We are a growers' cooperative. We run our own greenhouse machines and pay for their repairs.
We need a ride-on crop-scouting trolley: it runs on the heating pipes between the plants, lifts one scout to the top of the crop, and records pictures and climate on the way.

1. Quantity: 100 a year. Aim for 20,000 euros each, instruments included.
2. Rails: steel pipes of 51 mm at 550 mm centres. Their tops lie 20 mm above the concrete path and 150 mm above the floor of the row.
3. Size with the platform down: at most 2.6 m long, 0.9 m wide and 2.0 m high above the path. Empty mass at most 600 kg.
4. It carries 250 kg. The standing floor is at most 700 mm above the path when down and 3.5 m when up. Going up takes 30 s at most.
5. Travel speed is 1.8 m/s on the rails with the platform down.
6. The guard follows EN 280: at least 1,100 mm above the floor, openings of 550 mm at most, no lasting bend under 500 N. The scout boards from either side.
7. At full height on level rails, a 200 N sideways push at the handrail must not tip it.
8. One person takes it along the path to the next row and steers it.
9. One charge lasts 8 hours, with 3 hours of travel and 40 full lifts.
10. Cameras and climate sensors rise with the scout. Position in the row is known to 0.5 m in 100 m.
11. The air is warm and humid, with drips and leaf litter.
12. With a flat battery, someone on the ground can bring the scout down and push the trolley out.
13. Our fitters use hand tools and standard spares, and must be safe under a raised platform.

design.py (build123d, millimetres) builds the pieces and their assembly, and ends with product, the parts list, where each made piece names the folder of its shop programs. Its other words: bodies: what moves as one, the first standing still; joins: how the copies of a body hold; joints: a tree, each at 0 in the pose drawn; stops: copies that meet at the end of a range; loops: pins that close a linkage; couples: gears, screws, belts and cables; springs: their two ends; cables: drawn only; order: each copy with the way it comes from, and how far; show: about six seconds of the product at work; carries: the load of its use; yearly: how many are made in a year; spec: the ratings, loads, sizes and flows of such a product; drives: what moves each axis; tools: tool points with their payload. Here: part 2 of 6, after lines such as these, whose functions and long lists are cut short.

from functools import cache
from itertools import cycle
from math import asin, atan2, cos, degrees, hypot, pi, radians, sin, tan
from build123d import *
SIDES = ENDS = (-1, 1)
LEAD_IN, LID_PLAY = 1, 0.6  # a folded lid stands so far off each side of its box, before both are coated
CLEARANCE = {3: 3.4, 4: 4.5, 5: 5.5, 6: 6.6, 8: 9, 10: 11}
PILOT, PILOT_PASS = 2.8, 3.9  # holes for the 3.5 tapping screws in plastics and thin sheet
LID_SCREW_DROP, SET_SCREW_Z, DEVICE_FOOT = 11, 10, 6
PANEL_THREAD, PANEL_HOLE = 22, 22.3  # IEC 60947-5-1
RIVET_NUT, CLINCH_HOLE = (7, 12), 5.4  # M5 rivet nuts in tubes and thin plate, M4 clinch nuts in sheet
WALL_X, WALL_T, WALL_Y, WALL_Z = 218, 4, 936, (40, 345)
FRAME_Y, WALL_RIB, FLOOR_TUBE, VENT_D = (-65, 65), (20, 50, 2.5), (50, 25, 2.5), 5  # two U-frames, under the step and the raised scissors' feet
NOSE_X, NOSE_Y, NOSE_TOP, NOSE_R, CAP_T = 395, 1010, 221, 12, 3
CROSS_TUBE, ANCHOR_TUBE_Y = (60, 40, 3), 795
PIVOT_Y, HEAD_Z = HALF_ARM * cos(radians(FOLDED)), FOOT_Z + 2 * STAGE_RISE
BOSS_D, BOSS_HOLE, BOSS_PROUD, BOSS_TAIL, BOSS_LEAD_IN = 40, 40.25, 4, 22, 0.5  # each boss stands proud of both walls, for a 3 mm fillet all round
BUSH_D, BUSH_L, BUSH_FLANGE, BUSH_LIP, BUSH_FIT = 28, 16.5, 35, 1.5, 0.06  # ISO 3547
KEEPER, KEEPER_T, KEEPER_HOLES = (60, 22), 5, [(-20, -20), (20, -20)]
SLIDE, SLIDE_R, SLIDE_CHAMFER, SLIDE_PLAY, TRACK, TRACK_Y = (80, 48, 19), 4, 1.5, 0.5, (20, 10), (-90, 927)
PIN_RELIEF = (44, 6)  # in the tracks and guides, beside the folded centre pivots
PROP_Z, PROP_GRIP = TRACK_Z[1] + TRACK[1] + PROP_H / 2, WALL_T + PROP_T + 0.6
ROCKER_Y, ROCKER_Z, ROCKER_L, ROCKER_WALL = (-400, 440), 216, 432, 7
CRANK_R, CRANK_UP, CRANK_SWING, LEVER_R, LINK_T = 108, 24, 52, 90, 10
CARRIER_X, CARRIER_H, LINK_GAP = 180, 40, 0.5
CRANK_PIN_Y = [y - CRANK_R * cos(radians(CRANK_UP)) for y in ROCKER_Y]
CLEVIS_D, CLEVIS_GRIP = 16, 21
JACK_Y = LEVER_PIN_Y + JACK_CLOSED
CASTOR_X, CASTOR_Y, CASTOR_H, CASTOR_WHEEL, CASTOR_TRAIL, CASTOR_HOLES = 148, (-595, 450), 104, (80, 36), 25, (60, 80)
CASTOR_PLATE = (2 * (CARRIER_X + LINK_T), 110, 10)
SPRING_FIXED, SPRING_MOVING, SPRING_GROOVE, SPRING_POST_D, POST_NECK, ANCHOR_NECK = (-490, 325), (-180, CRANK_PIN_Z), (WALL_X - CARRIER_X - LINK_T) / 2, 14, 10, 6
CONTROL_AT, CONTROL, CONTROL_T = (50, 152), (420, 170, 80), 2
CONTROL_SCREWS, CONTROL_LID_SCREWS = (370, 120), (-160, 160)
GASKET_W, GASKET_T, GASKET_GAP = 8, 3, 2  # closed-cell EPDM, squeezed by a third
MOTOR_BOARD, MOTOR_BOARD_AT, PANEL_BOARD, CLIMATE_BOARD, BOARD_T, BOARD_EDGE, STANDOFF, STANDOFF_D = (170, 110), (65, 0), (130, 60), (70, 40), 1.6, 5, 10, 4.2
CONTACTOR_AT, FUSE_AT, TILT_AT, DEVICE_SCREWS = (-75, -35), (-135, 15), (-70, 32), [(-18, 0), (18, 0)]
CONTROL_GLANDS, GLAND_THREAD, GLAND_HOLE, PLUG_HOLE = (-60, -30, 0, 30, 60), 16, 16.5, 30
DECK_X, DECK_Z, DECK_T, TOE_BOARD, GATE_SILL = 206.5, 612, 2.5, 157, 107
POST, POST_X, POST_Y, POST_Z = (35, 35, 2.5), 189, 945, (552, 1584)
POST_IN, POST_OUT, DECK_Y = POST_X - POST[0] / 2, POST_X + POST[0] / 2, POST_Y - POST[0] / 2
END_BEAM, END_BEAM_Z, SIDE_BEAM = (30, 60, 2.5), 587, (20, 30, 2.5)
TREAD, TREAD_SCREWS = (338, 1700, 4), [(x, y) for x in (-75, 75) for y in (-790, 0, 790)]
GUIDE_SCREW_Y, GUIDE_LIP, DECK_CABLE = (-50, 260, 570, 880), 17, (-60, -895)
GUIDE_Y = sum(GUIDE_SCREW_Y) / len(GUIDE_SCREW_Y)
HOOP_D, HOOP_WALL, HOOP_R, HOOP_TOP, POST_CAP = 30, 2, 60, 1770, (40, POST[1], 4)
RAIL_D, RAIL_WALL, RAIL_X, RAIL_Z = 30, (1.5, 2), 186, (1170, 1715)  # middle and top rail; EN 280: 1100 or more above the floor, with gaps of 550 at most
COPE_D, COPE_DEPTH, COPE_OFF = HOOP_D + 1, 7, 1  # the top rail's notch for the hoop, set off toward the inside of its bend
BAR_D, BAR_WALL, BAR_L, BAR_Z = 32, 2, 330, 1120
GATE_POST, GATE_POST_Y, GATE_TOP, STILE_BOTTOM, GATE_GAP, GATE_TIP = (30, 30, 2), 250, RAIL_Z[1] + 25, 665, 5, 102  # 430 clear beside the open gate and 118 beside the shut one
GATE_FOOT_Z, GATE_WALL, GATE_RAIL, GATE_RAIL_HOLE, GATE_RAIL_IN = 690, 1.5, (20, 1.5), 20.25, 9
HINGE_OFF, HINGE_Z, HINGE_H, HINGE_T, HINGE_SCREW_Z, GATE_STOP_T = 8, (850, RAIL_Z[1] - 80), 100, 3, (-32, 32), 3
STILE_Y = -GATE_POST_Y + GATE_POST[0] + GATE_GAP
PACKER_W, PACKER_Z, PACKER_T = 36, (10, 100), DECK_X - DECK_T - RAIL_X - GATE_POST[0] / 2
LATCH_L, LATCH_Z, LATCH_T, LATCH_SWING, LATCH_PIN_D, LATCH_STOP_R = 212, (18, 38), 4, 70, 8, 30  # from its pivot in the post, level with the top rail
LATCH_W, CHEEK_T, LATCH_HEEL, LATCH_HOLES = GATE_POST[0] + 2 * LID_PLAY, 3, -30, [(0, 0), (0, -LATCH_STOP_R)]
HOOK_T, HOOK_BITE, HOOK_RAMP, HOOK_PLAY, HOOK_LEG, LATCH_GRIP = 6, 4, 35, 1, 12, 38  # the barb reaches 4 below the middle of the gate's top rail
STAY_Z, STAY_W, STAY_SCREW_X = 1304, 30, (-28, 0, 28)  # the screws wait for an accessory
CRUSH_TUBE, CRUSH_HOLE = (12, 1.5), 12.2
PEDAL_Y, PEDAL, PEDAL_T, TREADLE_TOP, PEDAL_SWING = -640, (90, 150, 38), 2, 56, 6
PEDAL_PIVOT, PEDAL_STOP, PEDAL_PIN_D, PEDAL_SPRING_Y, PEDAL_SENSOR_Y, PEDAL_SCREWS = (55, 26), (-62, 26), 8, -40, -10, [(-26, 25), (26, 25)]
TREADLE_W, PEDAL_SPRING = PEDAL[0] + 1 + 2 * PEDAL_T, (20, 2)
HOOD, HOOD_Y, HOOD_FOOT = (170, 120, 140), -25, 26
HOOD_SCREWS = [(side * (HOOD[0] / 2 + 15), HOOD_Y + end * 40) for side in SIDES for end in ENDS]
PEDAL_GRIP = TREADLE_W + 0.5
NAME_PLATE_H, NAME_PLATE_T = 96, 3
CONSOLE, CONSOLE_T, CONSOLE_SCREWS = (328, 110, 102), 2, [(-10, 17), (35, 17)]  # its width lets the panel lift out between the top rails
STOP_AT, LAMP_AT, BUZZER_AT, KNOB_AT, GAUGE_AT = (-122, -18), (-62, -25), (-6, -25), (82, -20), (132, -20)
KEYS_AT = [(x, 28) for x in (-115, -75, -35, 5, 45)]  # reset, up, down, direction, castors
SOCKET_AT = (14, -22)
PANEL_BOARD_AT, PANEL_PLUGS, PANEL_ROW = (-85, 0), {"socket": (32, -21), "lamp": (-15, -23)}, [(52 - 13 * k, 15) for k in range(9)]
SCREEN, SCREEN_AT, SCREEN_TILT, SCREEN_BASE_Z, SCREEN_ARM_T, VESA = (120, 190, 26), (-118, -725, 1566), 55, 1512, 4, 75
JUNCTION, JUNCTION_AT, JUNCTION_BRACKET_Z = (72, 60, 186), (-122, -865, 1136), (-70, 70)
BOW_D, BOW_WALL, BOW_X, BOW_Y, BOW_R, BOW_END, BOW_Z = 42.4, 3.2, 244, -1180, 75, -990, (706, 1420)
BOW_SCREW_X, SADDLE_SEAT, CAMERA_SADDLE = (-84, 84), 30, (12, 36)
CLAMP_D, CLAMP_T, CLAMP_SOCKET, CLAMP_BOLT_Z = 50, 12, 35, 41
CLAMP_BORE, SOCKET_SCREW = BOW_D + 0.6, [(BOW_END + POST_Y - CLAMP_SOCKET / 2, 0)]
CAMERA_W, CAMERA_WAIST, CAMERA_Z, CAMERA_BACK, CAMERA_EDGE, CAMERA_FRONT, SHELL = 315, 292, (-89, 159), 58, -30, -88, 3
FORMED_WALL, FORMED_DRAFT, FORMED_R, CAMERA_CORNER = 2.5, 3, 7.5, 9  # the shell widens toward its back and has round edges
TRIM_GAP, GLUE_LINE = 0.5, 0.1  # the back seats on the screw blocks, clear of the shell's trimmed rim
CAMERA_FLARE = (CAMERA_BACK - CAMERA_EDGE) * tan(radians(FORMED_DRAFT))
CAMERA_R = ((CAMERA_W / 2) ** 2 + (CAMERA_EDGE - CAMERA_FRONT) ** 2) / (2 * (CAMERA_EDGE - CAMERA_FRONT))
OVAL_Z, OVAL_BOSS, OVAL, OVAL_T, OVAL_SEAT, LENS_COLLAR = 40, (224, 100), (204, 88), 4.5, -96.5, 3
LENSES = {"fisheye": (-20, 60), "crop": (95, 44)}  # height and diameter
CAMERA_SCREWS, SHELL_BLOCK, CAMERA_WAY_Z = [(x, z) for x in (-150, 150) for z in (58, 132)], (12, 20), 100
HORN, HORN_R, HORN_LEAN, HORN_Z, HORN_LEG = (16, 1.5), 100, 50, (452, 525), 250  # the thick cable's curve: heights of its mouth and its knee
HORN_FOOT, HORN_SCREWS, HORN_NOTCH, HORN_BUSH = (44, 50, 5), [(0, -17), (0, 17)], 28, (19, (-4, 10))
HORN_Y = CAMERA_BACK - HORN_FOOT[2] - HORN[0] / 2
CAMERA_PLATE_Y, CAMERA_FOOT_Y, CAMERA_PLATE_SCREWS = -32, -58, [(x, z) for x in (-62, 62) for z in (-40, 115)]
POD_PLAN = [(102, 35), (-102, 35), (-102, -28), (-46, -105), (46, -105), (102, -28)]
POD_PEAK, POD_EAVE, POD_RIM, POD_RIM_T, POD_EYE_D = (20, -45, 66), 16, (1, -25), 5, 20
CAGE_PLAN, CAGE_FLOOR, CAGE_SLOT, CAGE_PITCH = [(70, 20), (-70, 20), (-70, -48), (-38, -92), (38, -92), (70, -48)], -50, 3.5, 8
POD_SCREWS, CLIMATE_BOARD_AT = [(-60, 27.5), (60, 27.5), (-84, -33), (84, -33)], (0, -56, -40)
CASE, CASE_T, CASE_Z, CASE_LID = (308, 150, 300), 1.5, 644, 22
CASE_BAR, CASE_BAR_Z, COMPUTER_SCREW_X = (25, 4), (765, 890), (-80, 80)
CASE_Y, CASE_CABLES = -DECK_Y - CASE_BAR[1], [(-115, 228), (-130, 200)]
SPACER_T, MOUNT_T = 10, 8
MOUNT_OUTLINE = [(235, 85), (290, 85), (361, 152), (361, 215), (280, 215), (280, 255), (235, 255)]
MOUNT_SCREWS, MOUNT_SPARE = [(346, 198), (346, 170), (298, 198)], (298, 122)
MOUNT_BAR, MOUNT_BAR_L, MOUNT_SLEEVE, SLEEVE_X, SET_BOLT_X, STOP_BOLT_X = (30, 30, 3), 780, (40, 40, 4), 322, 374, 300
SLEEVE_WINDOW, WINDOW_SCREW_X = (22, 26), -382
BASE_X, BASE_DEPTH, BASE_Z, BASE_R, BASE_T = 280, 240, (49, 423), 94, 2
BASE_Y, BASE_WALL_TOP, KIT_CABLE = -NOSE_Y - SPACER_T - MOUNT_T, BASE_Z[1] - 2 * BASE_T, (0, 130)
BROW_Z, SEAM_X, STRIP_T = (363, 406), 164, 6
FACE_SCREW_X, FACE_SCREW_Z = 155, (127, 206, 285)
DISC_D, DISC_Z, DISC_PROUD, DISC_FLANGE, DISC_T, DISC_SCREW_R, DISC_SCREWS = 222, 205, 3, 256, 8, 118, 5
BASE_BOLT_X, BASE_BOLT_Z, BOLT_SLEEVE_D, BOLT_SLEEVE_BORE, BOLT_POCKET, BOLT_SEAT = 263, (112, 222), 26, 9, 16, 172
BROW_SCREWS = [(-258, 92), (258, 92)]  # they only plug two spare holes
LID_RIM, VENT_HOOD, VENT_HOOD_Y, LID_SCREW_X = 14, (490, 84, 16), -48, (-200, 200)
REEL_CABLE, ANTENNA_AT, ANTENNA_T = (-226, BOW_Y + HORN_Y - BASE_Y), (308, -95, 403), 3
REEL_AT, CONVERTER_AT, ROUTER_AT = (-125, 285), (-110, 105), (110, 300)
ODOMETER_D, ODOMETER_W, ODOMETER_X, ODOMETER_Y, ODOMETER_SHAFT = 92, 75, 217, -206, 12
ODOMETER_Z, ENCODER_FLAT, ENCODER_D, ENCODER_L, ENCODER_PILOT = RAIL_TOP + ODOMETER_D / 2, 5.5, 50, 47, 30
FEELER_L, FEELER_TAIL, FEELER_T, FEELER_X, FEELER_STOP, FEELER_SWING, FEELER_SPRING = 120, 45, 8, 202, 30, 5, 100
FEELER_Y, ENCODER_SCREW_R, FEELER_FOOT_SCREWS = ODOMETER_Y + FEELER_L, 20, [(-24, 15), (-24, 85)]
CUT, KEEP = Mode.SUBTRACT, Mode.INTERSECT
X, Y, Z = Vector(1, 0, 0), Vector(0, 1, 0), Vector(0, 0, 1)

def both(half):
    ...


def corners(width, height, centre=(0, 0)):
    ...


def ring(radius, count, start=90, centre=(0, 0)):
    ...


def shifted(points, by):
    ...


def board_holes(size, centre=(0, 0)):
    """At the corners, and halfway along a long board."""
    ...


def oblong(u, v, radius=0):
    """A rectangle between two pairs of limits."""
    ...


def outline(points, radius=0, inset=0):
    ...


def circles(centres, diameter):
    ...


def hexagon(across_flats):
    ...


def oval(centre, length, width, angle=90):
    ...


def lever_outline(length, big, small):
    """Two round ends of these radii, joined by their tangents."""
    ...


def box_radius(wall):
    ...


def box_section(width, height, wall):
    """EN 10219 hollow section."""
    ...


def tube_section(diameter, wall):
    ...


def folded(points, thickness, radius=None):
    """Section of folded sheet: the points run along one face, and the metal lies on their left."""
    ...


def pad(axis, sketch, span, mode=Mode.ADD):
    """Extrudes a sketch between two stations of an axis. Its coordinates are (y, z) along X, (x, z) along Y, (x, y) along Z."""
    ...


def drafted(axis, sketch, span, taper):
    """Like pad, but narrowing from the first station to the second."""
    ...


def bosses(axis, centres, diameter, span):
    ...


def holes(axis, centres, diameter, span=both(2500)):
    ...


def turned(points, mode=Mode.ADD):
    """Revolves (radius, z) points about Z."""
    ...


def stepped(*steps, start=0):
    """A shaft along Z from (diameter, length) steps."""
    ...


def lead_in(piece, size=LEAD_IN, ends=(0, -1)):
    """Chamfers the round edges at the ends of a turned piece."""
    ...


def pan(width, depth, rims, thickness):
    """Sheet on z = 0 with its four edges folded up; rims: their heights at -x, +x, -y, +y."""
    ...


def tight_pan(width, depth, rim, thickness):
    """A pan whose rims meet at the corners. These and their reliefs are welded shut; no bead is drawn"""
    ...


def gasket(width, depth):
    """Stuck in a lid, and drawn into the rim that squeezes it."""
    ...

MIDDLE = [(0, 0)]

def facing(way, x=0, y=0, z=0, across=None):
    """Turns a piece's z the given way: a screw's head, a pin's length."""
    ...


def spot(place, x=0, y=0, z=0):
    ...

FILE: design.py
# ---------------------------------------------------------------- transfer gear
@cache
def make_rocker_tube():
    with BuildPart() as tube:
        pad(Z, tube_section(BOSS_D, ROCKER_WALL), both(ROCKER_L / 2))
        for end in ENDS:
            holes(Z, MIDDLE, BUSH_D, (end * ROCKER_L / 2, end * (ROCKER_L / 2 - BUSH_L - 2)))
        lead_in(tube, 0.5)
    return tube.part


def rocker_arm(length):
    with BuildPart() as arm:
        pad(X, lever_outline(length, 31, 18), both(LINK_T / 2))
        holes(X, MIDDLE, BOSS_D + 0.4)
        holes(X, [(length, 0)], CLEVIS_D)
    return arm.part


@cache
def make_crank():
    return rocker_arm(CRANK_R)


@cache
def make_rocker_lever():
    return rocker_arm(LEVER_R)


@cache
def make_anchor_lug():
    with BuildPart() as lug:
        pad(X, oblong((-18, ANCHOR_TUBE_Y - CROSS_TUBE[0] / 2 - JACK_Y), both(18)), both(LINK_T / 2))
        fillet(lug.edges().filter_by(Axis.X).group_by(Axis.Y)[0], 15)
        holes(X, MIDDLE, CLEVIS_D)
    return lug.part


@cache
def make_carrier_bar():
    with BuildPart() as bar:
        pad(X, oblong((CASTOR_Y[0] - 25, CASTOR_Y[1] + 25), both(CARRIER_H / 2), 5), both(LINK_T / 2))
        for y in CASTOR_Y:
            pad(X, Pos(y, -CARRIER_H / 2) * oblong(both(CASTOR_PLATE[1] / 2 + 0.2), both(CASTOR_PLATE[2])), both(LINK_T), CUT)
        holes(X, [(y, 0) for y in CRANK_PIN_Y], CLEVIS_D)
        holes(X, [(SPRING_MOVING[0], 0)], POST_NECK + 0.4)
    return bar.part


@cache
def make_castor_plate():
    with BuildPart() as plate:
        pad(Z, oblong(both(CASTOR_PLATE[0] / 2), both(CASTOR_PLATE[1] / 2), 6), (0, CASTOR_PLATE[2]))
        pad(Z, oval((0, 0), 180, 56, 0), both(CASTOR_PLATE[2]), CUT)
        holes(Z, [hole for x in both(CASTOR_X) for hole in corners(*CASTOR_HOLES, (x, 0))], 8)
    return plate.part


def clevis_pin(diameter, grip, groove, groove_width):
    """A headed pin with a DIN 6799 groove."""
    with BuildPart() as pin:
        stepped((diameter + 4, 3), (diameter - 0.1, grip), (groove, groove_width), (diameter - 0.1, 3), start=-3)
        lead_in(pin, 0.5)
    return pin.part


@cache
def make_crank_pin():
    return clevis_pin(CLEVIS_D, CLEVIS_GRIP, 12, 1.35)


@cache
def make_prop_pin():
    return clevis_pin(CLEVIS_D, PROP_GRIP, 12, 1.35)


@cache
def make_spring_post():
    with BuildPart() as post:
        stepped((POST_NECK, WALL_T), (SPRING_POST_D, SPRING_GROOVE - 2.5), (POST_NECK, 5), (SPRING_POST_D, 4), start=-WALL_T)
        lead_in(post, 0.5)
    return post.part


# ---------------------------------------------------------------- deck and guard
@cache
def make_deck_tray():
    with BuildPart() as tray:
        pad(Y, folded([(-DECK_X, TOE_BOARD), (-DECK_X, 0), (DECK_X, 0), (DECK_X, TOE_BOARD)], DECK_T), both(DECK_Y))
        pad(X, oblong(both(GATE_POST_Y - GATE_POST[0] / 2), (GATE_SILL, 2 * TOE_BOARD), 10), both(DECK_X), CUT)
        holes(Z, TREAD_SCREWS + shifted(PEDAL_SCREWS + HOOD_SCREWS, (0, PEDAL_Y)), RIVET_NUT[0])
        holes(Z, [DECK_CABLE], PLUG_HOLE)
    return tray.part


@cache
def make_toe_board():
    """Shuts the far end of the floor; the computer box shuts the near end."""
    with BuildPart() as board:
        pad(Y, oblong(both(POST_IN), (END_BEAM_Z + END_BEAM[1] / 2, DECK_Z + TOE_BOARD)), both(DECK_T / 2))
    return board.part


@cache
def make_tread_plate():  # five-bar chequer plate; its pattern is left off
    with BuildPart() as plate:
        pad(Z, oblong(both(TREAD[0] / 2), both(TREAD[1] / 2), 10), (0, TREAD[2]))
        holes(Z, TREAD_SCREWS + shifted(PEDAL_SCREWS + HOOD_SCREWS, (0, PEDAL_Y)), CLEARANCE[5])
        holes(Z, shifted(DEVICE_SCREWS, (0, PEDAL_Y + PEDAL_SENSOR_Y)), 10)  # room for the heads of the sensor's screws
    return plate.part


@cache
def make_side_beam():
    """The upper slide block runs on its underside."""
    with BuildPart() as beam:
        pad(Y, box_section(*SIDE_BEAM), both(DECK_Y))
        holes(X, [(y, 0) for y in GUIDE_SCREW_Y], RIVET_NUT[0], (0, SIDE_BEAM[0]))
    return beam.part


@cache
def make_slide_guide():
    """Hooks under the upper slide block, so that the deck can't lift off it."""
    low = HEAD_Z - SLIDE[1] / 2 - SLIDE_PLAY - DECK_T - DECK_Z
    with BuildPart() as guide:
        pad(Y, folded([(-GUIDE_LIP, low), (DECK_T, low), (DECK_T, 0)], DECK_T), both(GUIDE_Y - TRACK_Y[0]))
        holes(X, [(y - GUIDE_Y, -SIDE_BEAM[1] / 2) for y in GUIDE_SCREW_Y], CLEARANCE[5])
        for y in both(GUIDE_Y):
            pad(Z, Pos(-GUIDE_LIP, y) * oblong(both(PIN_RELIEF[1]), both(PIN_RELIEF[0] / 2), 3), (low, low + DECK_T), CUT)
    return guide.part


@cache
def make_end_beam():
    with BuildPart() as beam:
        pad(X, box_section(*END_BEAM), both(POST_IN))
    return beam.part


@cache
def make_far_post():
    with BuildPart() as post:
        pad(Z, box_section(*POST), (POST_Z[0], POST_Z[1] - POST_CAP[2]))
        holes(X, [(0, BAR_Z)], CRUSH_HOLE)
    return post.part


POST_FIXINGS = [*[JUNCTION_AT[2] + z for z in JUNCTION_BRACKET_Z], *[SCREEN_BASE_Z + z for z in both(24)]]


@cache
def make_near_post():
    with BuildPart() as post:
        add(make_far_post())
        holes(X, [(0, z + bolt) for z in BOW_Z for bolt in both(CLAMP_BOLT_Z)], CRUSH_HOLE)
        holes(X, [(0, z) for z in POST_FIXINGS], RIVET_NUT[0], (0, POST[0]))
    return post.part


@cache
def make_post_cap():
    """Closes a post. The hoop's leg stands on it with 5 to spare each way across the deck, and is welded all round."""
    with BuildPart() as cap:
        pad(Z, oblong(both(POST_CAP[0] / 2), both(POST_CAP[1] / 2), box_radius(POST[2])), (-POST_CAP[2], 0))
        holes(Z, MIDDLE, VENT_D)
    return cap.part


@cache
def make_crush_tube():
    """Welded through a post where a bolt clamps it."""
    with BuildPart() as tube:
        pad(Z, tube_section(*CRUSH_TUBE), (0, POST[0]))
    return tube.part


def bent_tube(points, diameter, wall, radius):
    with BuildPart() as tube:
        with BuildLine() as path:
            FilletPolyline(*points, radius=radius)
        sweep(Plane(points[0], z_dir=Vector(points[1]) - Vector(points[0])) * tube_section(diameter, wall), path.line)
    return tube.part


HOOP_RISE, BOW_REACH, GATE_REACH = HOOP_TOP - HOOP_D / 2 - POST_Z[1], BOW_END - BOW_Y, GATE_TIP - STILE_Y
HOOP_PATH = [(-POST_X, 0, 0), (-POST_X, 0, HOOP_RISE), (POST_X, 0, HOOP_RISE), (POST_X, 0, 0)]
COPE_LEAN = degrees(atan2(RAIL_Z[1] - (POST_Z[1] + HOOP_RISE - HOOP_R), RAIL_X - (POST_X - HOOP_R)))  # the hoop's slant where the top rail meets it
GATE_PATH = [(0, GATE_POST[0] / 2, GATE_FOOT_Z), (0, GATE_REACH, GATE_FOOT_Z), (0, GATE_REACH, RAIL_Z[1]), (0, GATE_POST[0] / 2, RAIL_Z[1])]
BOW_PATH = [(-BOW_X, BOW_REACH, 0), (-BOW_X, 0, 0), (BOW_X, 0, 0), (BOW_X, BOW_REACH, 0)]


@cache
def make_hoop():
    return bent_tube(HOOP_PATH, HOOP_D, HOOP_WALL, HOOP_R)


@cache
def make_name_plate():
    with BuildPart() as plate:
        pad(Y, oblong(both(POST_X - HOOP_D / 2), (0, NAME_PLATE_H)), both(NAME_PLATE_T / 2))
    return plate.part


def gate_upright(bottom):
    with BuildPart() as upright:
        pad(Z, box_section(*GATE_POST), (bottom, GATE_TOP))
        holes(X, [(0, z + screw) for z in HINGE_Z for screw in HINGE_SCREW_Z], RIVET_NUT[0], (-GATE_POST[0], 0))
    return upright.part


@cache
def make_gate_post():
    return gate_upright(DECK_Z + DECK_T)


@cache
def make_gate_stile():
    return gate_upright(STILE_BOTTOM)


@cache
def make_gate_loop():
    with BuildPart() as gate:
        add(bent_tube(GATE_PATH, HOOP_D, GATE_WALL, HOOP_R))
        holes(Y, [(0, RAIL_Z[0])], GATE_RAIL_HOLE, (0, GATE_REACH))
    return gate.part


@cache
def make_gate_rail():
    with BuildPart() as rail:
        pad(Y, tube_section(*GATE_RAIL), (GATE_POST[0] / 2, GATE_REACH - HOOP_D / 2 + GATE_RAIL_IN))
    return rail.part


@cache
def make_gate_stop():
    """A pad inside the sill, on which the gate's foot shuts."""
    with BuildPart() as stop:
        pad(X, oblong((GATE_TIP - HOOP_R - 100, GATE_TIP - HOOP_R), both(20), 6), (0, GATE_STOP_T))
    return stop.part


@cache
def make_latch_post():
    with BuildPart() as post:
        pad(Z, box_section(*GATE_POST), (DECK_Z + DECK_T, GATE_TOP))
        holes(X, shifted(LATCH_HOLES, (0, RAIL_Z[1])), LATCH_PIN_D)
    return post.part


@cache
def make_post_packer():
    """Fills the gap between a post's foot and the toe board, and is welded to both down its sides."""
    with BuildPart() as packer:
        pad(X, oblong(both(PACKER_W / 2), PACKER_Z, 3), (0, PACKER_T))
    return packer.part


@cache
def make_gate_latch():
    """Carries the handrail on from the post to the gate."""
    x, (low, top) = LATCH_W / 2, LATCH_Z
    with BuildPart() as latch:
        pad(Y, folded([(x, low), (x, top), (-x, top), (-x, low)], LATCH_T), (-LATCH_L, LATCH_HEEL))
    return latch.part


@cache
def make_latch_cheek():
    """Two of them straddle the post. The slot stops the latch short of upright, so that it always falls back."""
    low, top, rim, lap = LATCH_Z[0], LATCH_Z[1] - 2 * LATCH_T, LATCH_STOP_R + 12, -70
    with BuildPart() as cheek:
        with BuildSketch(Plane.YZ) as side:
            add(outline([(lap, low), (LATCH_HEEL, -6), (-14, -rim), (20, -rim), (rim, -20), (rim, 0), (LATCH_HEEL, top), (lap, top)]))
            fillet(side.vertices().filter_by_position(Axis.Y, -rim, 0), 8)
            SlotArc(Edge.make_circle(LATCH_STOP_R, start_angle=270, end_angle=270 + LATCH_SWING), LATCH_PIN_D + 0.2, mode=CUT)
        extrude(amount=CHEEK_T / 2, both=True)
        holes(X, MIDDLE, LATCH_PIN_D + 0.2)
    return cheek.part


@cache
def make_latch_hook():
    """The closing gate lifts it by the ramp and stops on its leg; the barb then drops behind the gate's top rail."""
    jaw, nose_z = HOOP_D / 2 + HOOK_PLAY, HOOP_D / 2 + 5
    barb = -jaw - 6
    nose = barb - (nose_z + HOOK_BITE) / tan(radians(HOOK_RAMP))
    with BuildPart() as hook:
        pad(Y, outline([(nose, nose_z), (barb, -HOOK_BITE), (-jaw, -HOOK_BITE), (-jaw, jaw), (jaw, jaw), (jaw, -HOOP_D), (jaw + HOOK_LEG, -HOOP_D),
                        (jaw + HOOK_LEG, LATCH_Z[1]), (barb, LATCH_Z[1]), (nose, nose_z + 10)], 3), (-HOOK_T, 0))
    return hook.part


@cache
def make_latch_pin():
    return clevis_pin(LATCH_PIN_D, LATCH_GRIP, 6, 0.8)

@cache
def make_side_rail():
    with BuildPart() as rail:
        pad(Y, tube_section(RAIL_D, RAIL_WALL[0]), (GATE_POST_Y + GATE_POST[0] / 2, DECK_Y))
    return rail.part


@cache
def make_top_rail():
    """Runs from a gate or latch post to the hoop, where it is coped to the foot of the bend and welded all round."""
    with BuildPart() as rail:
        pad(Y, tube_section(RAIL_D, RAIL_WALL[1]), (GATE_POST_Y + GATE_POST[0] / 2, POST_Y - COPE_D / 2 + COPE_DEPTH))
        holes(Z, [(-COPE_OFF, POST_Y)], COPE_D)
    return rail.part


@cache
def make_cross_bar():
    with BuildPart() as bar:
        pad(X, tube_section(BAR_D, BAR_WALL), both(BAR_L / 2))
    return bar.part


@cache
def make_bar_plug():
    with BuildPart() as plug:
        stepped((BAR_D - 2 * BAR_WALL - 0.3, 12), (18, POST_IN - BAR_L / 2), start=-12)
        lead_in(plug, 0.5)
        holes(Z, MIDDLE, 8)
    return plug.part


@cache
def make_stay():
    with BuildPart() as stay:
        pad(Z, oblong(both(POST_IN), both(STAY_W / 2)), (-WALL_T, 0))
        holes(Z, [(x, 0) for x in STAY_SCREW_X], 4)
    return stay.part


@cache
def make_tool_holder():
    with BuildPart() as holder:
        pad(Z, oblong((-96, 18), (0, 135)), (-WALL_T, 0))
        fillet(holder.edges().filter_by(Axis.Z).group_by(Axis.Y)[-1], 25)
        holes(Z, [(-50, 112)], 20)
    return holder.part


@cache
def make_pedal_base():
    x = PEDAL[0] / 2
    with BuildPart() as base:
        pad(Y, folded([(-x, PEDAL[2]), (-x, 0), (x, 0), (x, PEDAL[2])], PEDAL_T), both(PEDAL[1] / 2))
        holes(X, [PEDAL_PIVOT, PEDAL_STOP], PEDAL_PIN_D + 0.2)
        holes(Z, PEDAL_SCREWS, CLEARANCE[5])
        holes(Z, shifted(DEVICE_SCREWS, (0, PEDAL_SENSOR_Y)), CLEARANCE[4])
    return base.part


@cache
def make_treadle():
    x, width = TREADLE_W / 2, PEDAL_PIN_D + 2
    travel = (PEDAL_PIVOT[0] - PEDAL_STOP[0]) * sin(radians(PEDAL_SWING))
    with BuildPart() as treadle:
        pad(Y, folded([(x, 18), (x, TREADLE_TOP), (-x, TREADLE_TOP), (-x, 18)], PEDAL_T), both(PEDAL[1] / 2))
        holes(X, [PEDAL_PIVOT], PEDAL_PIN_D + 0.2)
        pad(X, Pos(*PEDAL_STOP) * oblong(both(width / 2), (0.05 - PEDAL_PIN_D / 2, travel + PEDAL_PIN_D / 2 - 0.05), 3), both(TREADLE_W), CUT)
    return treadle.part


@cache
def make_pedal_hood():
    """Only a boot that is pushed in from behind reaches the treadle's toe."""
    x, foot = HOOD[0] / 2, HOOD[0] / 2 + HOOD_FOOT
    with BuildPart() as hood:
        pad(Y, folded([(foot, PEDAL_T), (x, PEDAL_T), (x, HOOD[2]), (-x, HOOD[2]), (-x, PEDAL_T), (-foot, PEDAL_T)], PEDAL_T), (HOOD_Y - HOOD[1] / 2, HOOD_Y + HOOD[1] / 2))
        holes(Z, HOOD_SCREWS, CLEARANCE[5])
    return hood.part


@cache
def make_pedal_pin():
    return clevis_pin(PEDAL_PIN_D, PEDAL_GRIP, 6, 0.8)


@cache
def make_spring_peg():
    with BuildPart() as peg:
        stepped((15, 8))
        lead_in(peg, ends=(-1,))
    return peg.part


@cache
def make_pedal_spring():  # its coils are drawn as a sleeve
    with BuildPart() as spring:
        pad(Z, tube_section(*PEDAL_SPRING), (0, TREADLE_TOP - 2 * PEDAL_T))
    return spring.part


# ---------------------------------------------------------------- console and control box
@cache
def make_console_shell():
    with BuildPart() as shell:
        tight_pan(CONSOLE[0], CONSOLE[1], CONSOLE[2] - GASKET_GAP, CONSOLE_T)
        holes(X, CONSOLE_SCREWS, CLINCH_HOLE)
        holes(Z, board_holes(PANEL_BOARD, PANEL_BOARD_AT), STANDOFF_D)
        holes(Z, shifted(DEVICE_SCREWS, SOCKET_AT), CLEARANCE[4])
        holes(Z, [SOCKET_AT], 22)
    return shell.part


@cache
def make_console_panel():
    x, top = CONSOLE[0] / 2 + LID_PLAY + CONSOLE_T, CONSOLE[2] + CONSOLE_T
    with BuildPart() as panel:
        pad(Y, folded([(x, CONSOLE_T), (x, top), (-x, top), (-x, CONSOLE_T)], CONSOLE_T), both(CONSOLE[1] / 2))
        holes(X, CONSOLE_SCREWS, CLEARANCE[4])
        holes(Z, [STOP_AT, BUZZER_AT, KNOB_AT, GAUGE_AT, *KEYS_AT], PANEL_HOLE)
        holes(Z, [LAMP_AT], 6.3)
    return panel.part


@cache
def make_console_gasket():
    return gasket(*CONSOLE[:2])


@cache
def make_control_box():
    with BuildPart() as box:
        tight_pan(*CONTROL, CONTROL_T)
        holes(Z, corners(*CONTROL_SCREWS), CLEARANCE[4])
        holes(Z, board_holes(MOTOR_BOARD, MOTOR_BOARD_AT), STANDOFF_D)
        holes(Z, [hole for device in (CONTACTOR_AT, FUSE_AT) for hole in shifted(DEVICE_SCREWS, device)], 4)
        holes(Y, shifted(DEVICE_SCREWS, TILT_AT), 4, (0, CONTROL[1]))  # the tilt sensor stands level, on the lower rim
        holes(X, [(y, CONTROL[2] / 2) for y in CONTROL_GLANDS], GLAND_HOLE)
        holes(Y, [(x, CONTROL[2] - LID_SCREW_DROP) for x in CONTROL_LID_SCREWS], CLINCH_HOLE)
    return box.part


@cache
def make_control_lid():
    with BuildPart() as lid:
        pan(*[size + 2 * (LID_PLAY + CONTROL_T) for size in CONTROL[:2]], [24] * 4, CONTROL_T)
        holes(Y, [(x, LID_SCREW_DROP + 2 * CONTROL_T) for x in CONTROL_LID_SCREWS], CLEARANCE[4])
    return lid.part


@cache
def make_control_gasket():
    return gasket(*CONTROL[:2])


def bare_board(size):
    with BuildPart() as board:
        pad(Z, oblong(both(size[0] / 2), both(size[1] / 2)), (0, BOARD_T))
        holes(Z, board_holes(size), 3.2)
    return board.part


@cache
def make_motor_board():
    return bare_board(MOTOR_BOARD)


@cache
def make_panel_board():
    return bare_board(PANEL_BOARD)


@cache
def make_climate_board():
    return bare_board(CLIMATE_BOARD)


# ---------------------------------------------------------------- kit: bows, camera housing, pod, computer box
@cache
def make_bow():
    with BuildPart() as bow:
        add(bent_tube(BOW_PATH, BOW_D, BOW_WALL, BOW_R))
        holes(Z, [(x, 0) for x in BOW_SCREW_X], RIVET_NUT[0], (-BOW_D, 0))
        holes(Y, [(x, 0) for x in BOW_SCREW_X], RIVET_NUT[0], (0, BOW_D))
        for side in SIDES:
            holes(X, [(BOW_REACH - CLAMP_SOCKET / 2, 0)], RIVET_NUT[0], (side * BOW_X, side * (BOW_X - BOW_D)))
    return bow.part


def clamp_casting():
    """An elbow from the end of a bow to a saddle on the post."""
    reach, floor = BOW_X - POST_OUT, BOW_END + POST_Y
    with BuildPart() as clamp:
        with BuildLine() as path:
            FilletPolyline((reach, floor - CLAMP_SOCKET), (reach, 0), (2, 0), radius=30)
        sweep(Plane.XZ.offset(CLAMP_SOCKET - floor) * circles([(reach, 0)], CLAMP_D), path.line)
        pad(X, oblong(both(CLAMP_D / 2 + 2), both(CLAMP_BOLT_Z + 12), 10), (-6, CLAMP_T))
        pad(Z, oblong((-10, 0), (-POST[0] / 2 - 0.3, CLAMP_D)), both(100), CUT)
        bosses(X, SOCKET_SCREW, 12, (reach - CLAMP_D / 2 - 1, reach - BOW_D / 2 - 1))
        holes(Y, [(reach, 0)], CLAMP_BORE, (floor - CLAMP_SOCKET, floor))
    return clamp.part


@cache
def make_bow_clamp():
    with BuildPart() as clamp:
        add(clamp_casting())
        holes(X, [(0, z) for z in both(CLAMP_BOLT_Z)], CLEARANCE[8])
        holes(X, SOCKET_SCREW, CLEARANCE[5], (0, BOW_X - POST_OUT))
    return clamp.part


def camera_outline(inset=0):
    """The shield that the camera housing shows from the front, as large as it is at the back."""
    wide, waist, (low, top) = CAMERA_W / 2, CAMERA_WAIST / 2, CAMERA_Z
    with BuildSketch() as sketch:
        with BuildLine():
            ThreePointArc((-waist, low + 53), (0, low), (waist, low + 53))
            ThreePointArc((wide, top - 6), (0, top), (-wide, top - 6))
            for side in SIDES:
                Polyline((side * waist, low + 53), (side * waist, 24), (side * wide, 40), (side * wide, top - 6))
        make_face()
        fillet(sketch.vertices(), CAMERA_CORNER)
        offset(amount=CAMERA_FLARE - inset)
    return sketch.sketch


def camera_body(inset=0):
    """The shell's outside, or so far within it: a bowed front with a raised oval."""
    with BuildPart() as boss:
        stations = ((CAMERA_FRONT + 12, 7 - 2 * inset, 16 - 2 * inset), (OVAL_SEAT + inset, -1.6 * inset, -1.6 * inset))
        loft([Plane.XZ.offset(-y) * oval((0, OVAL_Z), OVAL_BOSS[0] + longer, OVAL_BOSS[1] + wider) for y, longer, wider in stations])
        fillet(boss.faces().sort_by(Axis.Y)[0].edges(), FORMED_R - inset)
    with BuildPart() as body:
        drafted(Y, camera_outline(inset), (CAMERA_BACK, CAMERA_FRONT - 1), FORMED_DRAFT)
        pad(Z, circles([(0, CAMERA_FRONT + CAMERA_R)], 2 * (CAMERA_R - inset)), both(CAMERA_W), KEEP)
        fillet(body.faces().sort_by(Axis.Y)[0].edges(), FORMED_R - inset)
        add(boss.part)
    return body.part


HORN_KNEE = Vector(REEL_CABLE[0], HORN_Y, HORN_Z[1] - BOW_Z[0])
HORN_AXIS = Plane(HORN_KNEE, x_dir=Y, z_dir=Z.rotate(Axis.Y, HORN_LEAN))
HORN_PATH = [tuple(HORN_KNEE + step) for step in (Z * (HORN_Z[0] - HORN_Z[1]), Z * 0, HORN_AXIS.z_dir * HORN_LEG)]
HORN_SEAT = facing(-Y, *(HORN_AXIS.location * Pos(CAMERA_BACK - HORN_Y, 0, HORN_LEG - HORN_FOOT[0] / 2 - 6)).position, HORN_AXIS.z_dir)
HORN_HOLES = [tuple(spot(HORN_SEAT, *screw)[::2]) for screw in HORN_SCREWS]
HORN_WAY = HORN_AXIS.location * Pos(X=(HORN_NOTCH - HORN[0]) / 2 - 1)
BLOCK_LEAN = degrees(asin(CAMERA_PLATE_SCREWS[-1][0] / (CAMERA_R - FORMED_WALL)))
PLATE_BLOCK_L = CAMERA_FOOT_Y - CAMERA_FRONT - CAMERA_R + (CAMERA_R - FORMED_WALL) * cos(radians(BLOCK_LEAN)) - 0.1
SHELL_BLOCK_X = CAMERA_W / 2 + CAMERA_FLARE - FORMED_WALL - SHELL_BLOCK[1] / 2 * tan(radians(FORMED_DRAFT)) - CAMERA_SCREWS[-1][0]


@cache
def make_camera_housing():
    with BuildPart() as housing:
        add(camera_body())
        add(camera_body(FORMED_WALL), mode=CUT)
        split(bisect_by=Plane.XZ.offset(TRIM_GAP - CAMERA_BACK))
        for z, diameter in LENSES.values():
            holes(Y, [(0, z)], diameter + 2 * LENS_COLLAR)
        pad(X, oval((CAMERA_BACK, 0), 2 * CAMERA_BACK + CLAMP_BORE, CLAMP_BORE, 0), both(CAMERA_W), CUT)
        extrude(HORN_WAY * circles(MIDDLE, HORN_NOTCH), HORN_LEG, mode=CUT)
    return housing.part


@cache
def make_shell_block():
    """Glued inside a side wall, it takes a screw of the back."""
    half, rise = SHELL_BLOCK[1] / 2, SHELL_BLOCK[1] / 2 * tan(radians(FORMED_DRAFT))
    with BuildPart() as block:
        pad(Z, outline([(-SHELL_BLOCK[0] / 2, -half), (SHELL_BLOCK_X - rise, -half), (SHELL_BLOCK_X + rise, half), (-SHELL_BLOCK[0] / 2, half)]), both(half))
        holes(Y, MIDDLE, PILOT)
    return block.part


@cache
def make_plate_block():
    """Glued inside the bowed front, it takes a screw of the camera plate."""
    half, rise = SHELL_BLOCK[0] / 2, SHELL_BLOCK[0] / 2 * tan(radians(BLOCK_LEAN))
    with BuildPart() as block:
        pad(Z, outline([(-half, -PLATE_BLOCK_L - rise), (half, rise - PLATE_BLOCK_L), (half, 0), (-half, 0)]), both(SHELL_BLOCK[1] / 2))
        holes(Y, MIDDLE, PILOT)
    return block.part


@cache
def make_camera_back():
    """Closes the housing and carries it; two folded cheeks fill the slots behind the bow."""
    x, outside, cheek = CAMERA_WAIST / 2 + SHELL, CAMERA_BACK + SHELL, CLAMP_BORE / 2 - 0.5
    with BuildPart() as back:
        pad(Y, camera_outline(), (CAMERA_BACK, outside))
        for side in SIDES:
            pad(Y, oblong((side * (x - 2.5 * SHELL), side * CAMERA_W), both(cheek + SHELL)), (CAMERA_BACK, outside), CUT)
        pad(Z, folded([(x, 12), (x, outside), (-x, outside), (-x, 12)], SHELL), both(cheek))
        holes(X, MIDDLE, BOW_D + 2)
        holes(Y, [(x, 0) for x in BOW_SCREW_X] + HORN_HOLES, CLEARANCE[5])
        holes(Y, CAMERA_SCREWS, PILOT_PASS)
        holes(Y, [(0, CAMERA_WAY_Z)], PLUG_HOLE)
    return back.part


@cache
def make_camera_saddle():
    with BuildPart() as saddle:
        pad(X, oblong((14, CAMERA_BACK), both(CAMERA_SADDLE[1] / 2)), both(CAMERA_SADDLE[0] / 2))
        holes(X, MIDDLE, BOW_D)
        holes(Y, MIDDLE, CLEARANCE[5])
    return saddle.part


@cache
def make_cable_horn():
    """The reel's cable lies still in this tube, and leaves it plumb above the fairlead."""
    return bent_tube(HORN_PATH, *HORN, HORN_R)


@cache
def make_horn_foot():
    with BuildPart() as foot:
        pad(Z, oblong(both(HORN_FOOT[0] / 2), both(HORN_FOOT[1] / 2), 5), (0, HORN_FOOT[2]))
        holes(Z, HORN_SCREWS, 5)
    return foot.part


@cache
def make_camera_insert():
    with BuildPart() as insert:
        pad(Y, oval((0, OVAL_Z), *OVAL), (-OVAL_T, 0))
        fillet(insert.faces().sort_by(Axis.Y)[0].edges(), 3)
        for z, diameter in LENSES.values():
            bosses(Y, [(0, z)], diameter + 2 * LENS_COLLAR - 0.8, (0, FORMED_WALL))  # it locates in the shell
            holes(Y, [(0, z)], diameter + 0.6)
        chamfer([edge for wire in insert.faces().sort_by(Axis.Y)[0].inner_wires() for edge in wire.edges()], 3)
        holes(Y, [(0, 48)], 12, (-OVAL_T, 2 - OVAL_T))
    return insert.part


@cache
def make_camera_plate():
    (left, low), (right, high), foot = CAMERA_PLATE_SCREWS[0], CAMERA_PLATE_SCREWS[-1], CAMERA_FOOT_Y - CAMERA_PLATE_Y
    with BuildPart() as plate:
        pad(Z, folded([(left - 8, foot), (left + 16, foot), (left + 16, 0), (right - 16, 0), (right - 16, foot), (right + 8, foot)], BASE_T), (low - 8, high + 8))
        holes(Y, CAMERA_PLATE_SCREWS, PILOT_PASS)
        for z, _ in LENSES.values():
            holes(Y, shifted(DEVICE_SCREWS, (0, z)), CLEARANCE[4])
        holes(Y, [(0, OVAL_Z)], 50)
    return plate.part


def pod_facets():
    """The roof's planes, with outward normals: front, two cheeks, two sides, back and top."""
    (wide, back), (nose, front), (_, shoulder), (peak_x, peak_y, peak_z) = POD_PLAN[0], POD_PLAN[4], POD_PLAN[5], POD_PEAK
    triangles = [[(-nose, front, POD_RIM[0] + 3), (nose, front, POD_RIM[0] + 3), (0, peak_y, peak_z)]]
    triangles += [[(s * nose, front, POD_RIM[0] + 3), (s * wide, shoulder, POD_EAVE), (s * peak_x, peak_y, peak_z)][::s] for s in SIDES]
    triangles += [[(s * wide, shoulder, POD_EAVE), (s * wide, back, POD_EAVE), (s * peak_x, peak_y, peak_z)][::s] for s in SIDES]
    triangles += [[(wide, back, 28), (-wide, back, 28), (0, peak_y + 2 * peak_x, peak_z)], [(-peak_x, peak_y, peak_z), (peak_x, peak_y, peak_z), (0, peak_y + 3 * peak_x, peak_z)]]
    return [Plane((a + b + c) / 3, z_dir=(b - a).cross(c - a)) for a, b, c in (map(Vector, triangle) for triangle in triangles)]


def pod_body(inset=0):
    with BuildPart() as body:
        pad(Z, outline(POD_PLAN, inset=inset), (CAGE_FLOOR, POD_PEAK[2] + 10))
        for facet in pod_facets():
            split(bisect_by=facet.offset(-inset), keep=Keep.BOTTOM)
    return body.part


def under_pod_rim(drop=0):
    """Side view of all that lies below the joint of hood and cage, which rises toward the nose."""
    front, knee = POD_PLAN[4][1], -40
    return outline([(front - 5, POD_RIM[0] + 2 - drop), (knee, POD_RIM[1] - drop), (50, POD_RIM[1] - drop), (50, -80), (front - 5, -80)])


POD_EYES, POD_DOME = [facet.location for facet in pod_facets()[:3]], pod_facets()[-1].location


@cache
def make_pod_hood():
    with BuildPart() as posts:
        bosses(Z, POD_SCREWS, 10, (CAGE_FLOOR, POD_PEAK[2]))
        add(pod_body(SHELL / 2), mode=KEEP)
    with BuildPart() as hood:
        add(pod_body())
        add(pod_body(SHELL), mode=CUT)
        add(posts.part)
        pad(X, under_pod_rim(), both(150), CUT)
        pad(X, oval((0, -25), 50 + BOW_D + 0.6, BOW_D + 0.6), both(150), CUT)
        holes(Z, POD_SCREWS, PILOT, (POD_RIM[1], POD_RIM[1] + 12))
        with Locations(*POD_EYES, POD_DOME):
            Cylinder(POD_EYE_D / 2 + 0.15, 3 * SHELL, mode=CUT)
    return hood.part


@cache
def make_pod_cage():
    """The pod's floor, with a slotted basket that shades the climate sensors and lets air through."""
    with BuildPart() as vents:
        for plane, middle, count in ((Plane.XZ, 0, 17), (Plane.YZ, -16, 7)):
            with BuildSketch(plane):
                with Locations((middle, 0)), GridLocations(CAGE_PITCH, 0, count, 1):
                    Rectangle(CAGE_SLOT, -2 * (CAGE_FLOOR + 5))
            extrude(amount=120, both=True)
        pad(X, under_pod_rim(POD_RIM_T + 2), both(150), KEEP)
    with BuildPart() as cage:
        pad(Z, outline(POD_PLAN), (CAGE_FLOOR, 10))
        pad(X, under_pod_rim(POD_RIM_T), both(150), CUT)
        pad(Z, outline(CAGE_PLAN), (CAGE_FLOOR, 10))
        pad(X, under_pod_rim(), both(150), KEEP)
        pad(Z, outline(CAGE_PLAN, inset=SHELL), (CAGE_FLOOR + SHELL, 10), CUT)
        add(vents.part, mode=CUT)
        bosses(Z, [(x, 0) for x in BOW_SCREW_X], 22, (POD_RIM[1], -12))
        holes(X, MIDDLE, BOW_D)
        bosses(Z, board_holes(CLIMATE_BOARD, CLIMATE_BOARD_AT), 7, (CAGE_FLOOR + SHELL, CLIMATE_BOARD_AT[2]))
        holes(Z, board_holes(CLIMATE_BOARD, CLIMATE_BOARD_AT), 2.3, (CAGE_FLOOR + 2, 0))
        holes(Z, [(x, 0) for x in BOW_SCREW_X], CLEARANCE[5])
        holes(Z, POD_SCREWS, PILOT_PASS)
        holes(Z, [(-55, -5)], 14, (CAGE_FLOOR, CAGE_FLOOR + SHELL))
    return cage.part


@cache
def make_case_wrap():
    """Front and sides of the computer box."""
    x = CASE[0] / 2
    with BuildPart() as wrap:
        pad(Z, folded([(-x, 0), (-x, -CASE[1]), (x, -CASE[1]), (x, 0)], CASE_T), (0, CASE[2]))
        holes(Y, [(0, BOW_Z[0] + CAMERA_WAY_Z - CASE_Z)], PLUG_HOLE)
        holes(Y, CASE_CABLES[:1], PLUG_HOLE)
    return wrap.part


@cache
def make_case_back():
    with BuildPart() as back:
        pad(X, folded([(CASE_T - CASE[1], 0), (0, 0), (0, CASE[2])], CASE_T), both(CASE[0] / 2 - CASE_T))
        chamfer(back.edges().filter_by(Axis.Z).group_by(Axis.Y)[0], 3)
        holes(Y, [(x, z - CASE_Z) for x in COMPUTER_SCREW_X for z in CASE_BAR_Z], CLEARANCE[5])
        holes(Y, [(x, CASE[2] - LID_SCREW_DROP) for x in COMPUTER_SCREW_X], PILOT)
        holes(Y, CASE_CABLES[1:], GLAND_HOLE)
        for k in range(-4, 5):  # air comes in through the floor and leaves under the lid
            pad(Z, oval((24 * k, -60), 70, 6), both(CASE_T), CUT)
            pad(Y, oval((24 * k, CASE[2] - 30), 16, 6, 0), both(CASE_T), CUT)
    return back.part


@cache
def make_case_lid():
    with BuildPart() as lid:
        pan(*[size + 2 * (LID_PLAY + CASE_T) for size in CASE[:2]], [CASE_LID] * 4, CASE_T)
        holes(Y, [(x, LID_SCREW_DROP + 2 * CASE_T) for x in COMPUTER_SCREW_X], PILOT_PASS, (0, CASE[1]))
    return lid.part


@cache
def make_case_bar():
    with BuildPart() as bar:
        pad(Y, oblong(both(POST_IN), both(CASE_BAR[0] / 2)), (0, CASE_BAR[1]))
        holes(Y, [(x, 0) for x in COMPUTER_SCREW_X], CLEARANCE[5])
    return bar.part


@cache
def make_junction_bracket():
    back, middle = JUNCTION_AT[1] + JUNCTION[1] / 2 + POST_Y + WALL_T, JUNCTION_AT[0] + POST_IN
    with BuildPart() as bracket:
        pad(Z, folded([(middle + 15, back), (0, back), (0, -12)], WALL_T), both(12))
        holes(X, MIDDLE, CLEARANCE[5])
        holes(Y, [(middle, 0)], CLEARANCE[5])
    return bracket.part


# ---------------------------------------------------------------- kit: base housing, drawn from its back face
@cache
def make_mount_plate():
    with BuildPart() as plate:
        pad(Y, outline(MOUNT_OUTLINE, 6), both(MOUNT_T / 2))
        holes(Y, [*MOUNT_SCREWS, MOUNT_SPARE], CLEARANCE[8])
        holes(Y, [(BASE_BOLT_X, z) for z in BASE_BOLT_Z], 8)
    return plate.part


@cache
def make_mount_spacer():
    with BuildPart() as spacer:
        pad(Y, oblong((282, 361), (155, 214), 6), both(SPACER_T / 2))
        holes(Y, MOUNT_SCREWS, CLEARANCE[10])
    return spacer.part


@cache
def make_mount_bar():
    with BuildPart() as bar:
        pad(X, box_section(*MOUNT_BAR), both(MOUNT_BAR_L / 2))
        holes(Z, [(x, 0) for x in both(STOP_BOLT_X)], RIVET_NUT[0], (0, MOUNT_BAR[1]))
        holes(Y, [(WINDOW_SCREW_X, 0)], 6, (-MOUNT_BAR[0], 0))
    return bar.part


@cache
def make_mount_sleeve():
    """Slides on the bar to suit the width of the trolley."""
    with BuildPart() as sleeve:
        pad(X, box_section(*MOUNT_SLEEVE), (SLEEVE_X - SET_BOLT_X, NOSE_X - SET_BOLT_X))
        holes(Z, MIDDLE, CLEARANCE[8], (0, MOUNT_SLEEVE[1]))
        pad(Y, Pos(X=NOSE_X - SET_BOLT_X) * oblong(both(SLEEVE_WINDOW[0]), both(SLEEVE_WINDOW[1] / 2)), both(MOUNT_SLEEVE[0]), CUT)
    return sleeve.part


@cache
def make_mount_jaw():
    with BuildPart() as jaw:
        pad(X, outline([(-22, 22), (-22, -22), (15, -22), (25, -50), (55, -50), (55, -15), (22, 22)], 3), both(KEEPER_T / 2))
    return jaw.part


BASE_SHOULDER = BASE_R - BASE_DEPTH  # where the sides start to curve
BROW = Plane((0, -BASE_DEPTH, BROW_Z[0]), x_dir=X, z_dir=(0, BROW_Z[0] - BROW_Z[1], BASE_R))
BASE_DEVICES = (REEL_AT, CONVERTER_AT, ROUTER_AT)
WHEEL_ARCH_Y = ODOMETER_Y + ODOMETER_D / 2 + 6
ANTENNA_CABLE, ANTENNA_HOLE = (ANTENNA_AT[1], ANTENNA_AT[2] - 18), 7
ANTENNA_SCREWS = shifted([(y, 0) for y in both(12)], ANTENNA_CABLE)


@cache
def make_base_tray():
    """Back and floor."""
    half, front = BASE_X - BASE_T, BASE_T - BASE_DEPTH
    with BuildPart() as tray:
        pad(X, folded([(front, BASE_Z[0]), (0, BASE_Z[0]), (0, BASE_WALL_TOP)], BASE_T), both(half))
        fillet(tray.edges().filter_by(Axis.Z).group_by(Axis.Y)[0], BASE_R - BASE_T)
        pad(Z, outline([(148, front), (BASE_X, front), (BASE_X, WHEEL_ARCH_Y), (235, WHEEL_ARCH_Y), (235, -12), (190, -12), (190, WHEEL_ARCH_Y), (148, WHEEL_ARCH_Y)]), (0, 100), CUT)
        holes(Y, [(x, z) for x in both(BASE_BOLT_X) for z in BASE_BOLT_Z], CLEARANCE[8])
        holes(Y, [hole for device in BASE_DEVICES for hole in shifted(DEVICE_SCREWS, device)], CLEARANCE[5])
        holes(Y, shifted(FEELER_FOOT_SCREWS, (FEELER_X, ODOMETER_Z)), CLEARANCE[5])
        holes(Y, [(x, BASE_WALL_TOP - LID_SCREW_DROP) for x in LID_SCREW_X], PILOT)
        holes(Y, [KIT_CABLE], GLAND_HOLE)
    return tray.part


def base_corner(side):
    """A side wall that is rolled round to the face plate. Its outer face is trimmed, then thickened."""
    with BuildPart() as trim:
        pad(X, outline([(-BASE_DEPTH - BASE_R, 2 * BROW_Z[0] - BROW_Z[1]), (BASE_SHOULDER, BROW_Z[1]), (BASE_SHOULDER + 5, BROW_Z[1]), (BASE_SHOULDER + 5, 500), (-BASE_DEPTH - BASE_R, 500)]), both(300))
        bosses(Y, [(side * BASE_BOLT_X, z) for z in BASE_BOLT_Z[side > 0:]], BOLT_SLEEVE_D + 4.4, (-300, BASE_SHOULDER))
        if side > 0:
            pad(Y, oblong((ODOMETER_X - 8, 370), (-40, 150), 55), (-300, WHEEL_ARCH_Y))
    with BuildLine() as plan:
        FilletPolyline((side * BASE_X, 0, BASE_Z[0]), (side * BASE_X, -BASE_DEPTH, BASE_Z[0]), (side * SEAM_X, -BASE_DEPTH, BASE_Z[0]), radius=BASE_R)
    skin = [Face.extrude(edge, Z * (BASE_WALL_TOP - BASE_Z[0])).cut(trim.part).face() for edge in plan.edges()]
    with BuildPart() as corner:
        for face in skin:
            outward = face.normal_at().dot(Vector(side, -1, 0)) > 0
            add(Solid.thicken(face, -BASE_T if outward else BASE_T))
        if side > 0:
            holes(X, ANTENNA_SCREWS, PILOT)
            holes(X, [ANTENNA_CABLE], ANTENNA_HOLE)
    return corner.part


@cache
def make_left_base_corner():
    return base_corner(-1)


@cache
def make_right_base_corner():
    return base_corner(1)


@cache
def make_base_brow():
    slope = hypot(BASE_R, BROW_Z[1] - BROW_Z[0])
    with BuildPart() as brow:
        with BuildSketch():
            with Locations(*[(x, slope) for x in both(BASE_X - BASE_R)]):
                Ellipse(BASE_R, slope)
            add(oblong(both(BASE_X - BASE_R), (0, slope)))
            add(oblong(both(2 * BASE_X), (slope, 3 * slope)), mode=CUT)
        extrude(amount=BASE_T)
        holes(Z, BROW_SCREWS, PILOT)
    return brow.part


@cache
def make_face_strip():
    with BuildPart() as strip:
        pad(Y, oblong((-12, 26), (BASE_Z[0] + 50, BROW_Z[0] - 5)), both(STRIP_T / 2))
        holes(Y, [(0, z) for z in FACE_SCREW_Z], 4)
    return strip.part


@cache
def make_face_plate():
    with BuildPart() as plate:
        pad(Y, oblong(both(SEAM_X - 0.5), (BASE_Z[0], BROW_Z[0] - 0.5)), (0, BASE_T))
        holes(Y, [(0, DISC_Z)], DISC_D + 0.6)
        holes(Y, [(x, z) for x in both(FACE_SCREW_X) for z in FACE_SCREW_Z] + ring(DISC_SCREW_R, DISC_SCREWS, centre=(0, DISC_Z)), CLEARANCE[4])
    return plate.part


@cache
def make_green_disc():
    """A window for the radio in the metal face."""
    with BuildPart() as disc:
        stepped((DISC_FLANGE, DISC_T), (DISC_D, BASE_T + DISC_PROUD), start=-DISC_T)
        lead_in(disc)
        holes(Z, ring(DISC_SCREW_R, DISC_SCREWS), 4)
    return disc.part


LID_DEPTH = 2 * BASE_T - BASE_SHOULDER
LID_Y = BASE_T - LID_DEPTH / 2

@cache
def make_base_lid():
    """Drawn upside down, as it is folded."""
    with BuildPart() as lid:
        pan(2 * (BASE_X + LID_PLAY + BASE_T), LID_DEPTH, (LID_RIM, LID_RIM, LID_RIM, 22), BASE_T)
        holes(Y, [(x, LID_SCREW_DROP + 2 * BASE_T) for x in LID_SCREW_X], PILOT_PASS, (0, LID_DEPTH))
        holes(Z, [(-REEL_CABLE[0], REEL_CABLE[1] - LID_Y)], PANEL_HOLE)
        for k in range(-2, 3):
            pad(Z, oval((85 * k, VENT_HOOD_Y - LID_Y), 70, 10, 0), both(BASE_T), CUT)
    return lid.part


@cache
def make_vent_hood():
    """Keeps drips out of the lid's vents; its short back rim lets the air out."""
    with BuildPart() as hood:
        pan(VENT_HOOD[0], VENT_HOOD[1], [VENT_HOOD[2]] * 3 + [VENT_HOOD[2] - 4], BASE_T)
    return hood.part


@cache
def make_antenna_bracket():
    with BuildPart() as bracket:
        pad(Y, folded([(56, 0), (0, 0), (0, -28)], ANTENNA_T), both(22))
        fillet(bracket.edges().filter_by(Axis.Z).group_by(Axis.X)[-1], 10)
        holes(X, shifted(ANTENNA_SCREWS, (-ANTENNA_AT[1], -ANTENNA_AT[2])), PILOT_PASS)
        holes(X, [(0, ANTENNA_CABLE[1] - ANTENNA_AT[2])], 11)  # round the grommet
        holes(Z, [(ANTENNA_AT[0] - BASE_X, 0)], 10.4)
    return bracket.part


BOLT_SLEEVE_L = round(BASE_R * cos(asin((BASE_BOLT_X - BASE_X + BASE_R) / BASE_R)) - BASE_SHOULDER + 3)


@cache
def make_bolt_sleeve():
    """Its slanted mouth follows the rolled corner."""
    with BuildPart() as sleeve:
        stepped((BOLT_SLEEVE_D, BASE_DEPTH))
        split(bisect_by=Plane((0, 0, BOLT_SLEEVE_L), z_dir=(1, 0, 1)), keep=Keep.BOTTOM)
        holes(Z, MIDDLE, BOLT_SLEEVE_BORE)
        holes(Z, MIDDLE, BOLT_POCKET, (BOLT_SEAT - BASE_T, BASE_DEPTH))
    return sleeve.part


@cache
def make_measuring_wheel():
    band = (ODOMETER_W - 6) / 3
    with BuildPart() as wheel:
        stepped(*[(ODOMETER_D, band), (ODOMETER_D - 5, 3)] * 2, (ODOMETER_D, band))
        holes(Z, MIDDLE, ODOMETER_SHAFT)
        lead_in(wheel, 1.5)
        holes(X, [(0, SET_SCREW_Z)], 5, (0, ODOMETER_D))
        holes(X, [(0, SET_SCREW_Z)], 6, (16, ODOMETER_D))
    return wheel.part


@cache
def make_measuring_arm():
    with BuildPart() as arm:
        pad(X, oval(((FEELER_TAIL - FEELER_L) / 2, 0), FEELER_L + FEELER_TAIL + ENCODER_D, ENCODER_D, 0), (0, FEELER_T))
        holes(X, MIDDLE, 10)
        holes(X, [(-FEELER_L, 0)], ENCODER_PILOT + 0.3)
        holes(X, ring(ENCODER_SCREW_R, 3, 0, (-FEELER_L, 0)), CLEARANCE[3])
        holes(X, [(-FEELER_STOP, 0)], round(8.5 + 4 * FEELER_STOP * sin(radians(FEELER_SWING / 2)), 1))  # round the stop screw's head
        holes(X, [(FEELER_TAIL, 0)], 5)
    return arm.part


@cache
def make_measuring_bracket():
    back = -BASE_T - FEELER_Y
    with BuildPart() as bracket:
        pad(Z, folded([(0, -FEELER_STOP - 12), (0, back), (-38, back)], KEEPER_T), (-12, FEELER_SPRING + 12))
        pad(X, outline([(-50, 16), (0, 16), (FEELER_TAIL - 14, FEELER_SPRING + 12), (-50, FEELER_SPRING + 12)]), both(10), CUT)
        holes(X, MIDDLE, 8)
        holes(X, [(-FEELER_STOP, 0)], 5)
        holes(X, [(FEELER_TAIL, FEELER_SPRING)], 5)
        holes(Y, FEELER_FOOT_SCREWS, 5)
    return bracket.part


# ---------------------------------------------------------------- bought: fasteners, bearings, springs
@cache
def make_screw(standard, size, length):
    heads = {"ISO4762": {3: (5.5, 3), 4: (7, 4), 5: (8.5, 5), 6: (10, 6), 8: (13, 8), 10: (16, 10)},
             "ISO7380": {3: (5.7, 1.65), 4: (7.6, 2.2), 5: (9.5, 2.75), 6: (10.5, 3.3), 8: (14, 4.4)},
             "ISO4017": {6: (10, 4), 8: (13, 5.3)}, "TAPPING": {2.9: (5.5, 2.4), 3.5: (6.6, 2.9)}, "ISO4026": {size: (size, 0)}}
    head, height = heads[standard][size]
    point = (0.4 * size, 0.8 * size) if standard == "TAPPING" else (0.5, 0.5)
    with BuildPart() as screw:
        turned([(0, -length), (size / 2 - point[0], -length), (size / 2, point[1] - length), (size / 2, 0), (0, 0)])
        if standard == "ISO4017":
            pad(Z, hexagon(head), (0, height))
        elif standard == "ISO7380":
            turned([(0, 0), (head / 2, 0), (head / 2, 0.15 * height), (0.45 * head, 0.4 * height), (0.22 * head, height), (0, height)])
        elif height:
            stepped((head, height))
            lead_in(screw, (0.3 if standard == "TAPPING" else 0.09) * size, (-1,))
        if standard != "ISO4017":
            pad(Z, hexagon((0.75 if standard == "ISO4762" else 0.5) * size), (height - 0.45 * size, height), CUT)
    return screw.part


@cache
def make_nut(size, across_flats, height, collar=0):
    with BuildPart() as nut:
        pad(Z, hexagon(across_flats), (0, height))
        if collar:
            stepped((0.88 * across_flats, collar), start=height)
        holes(Z, MIDDLE, size)
    return nut.part
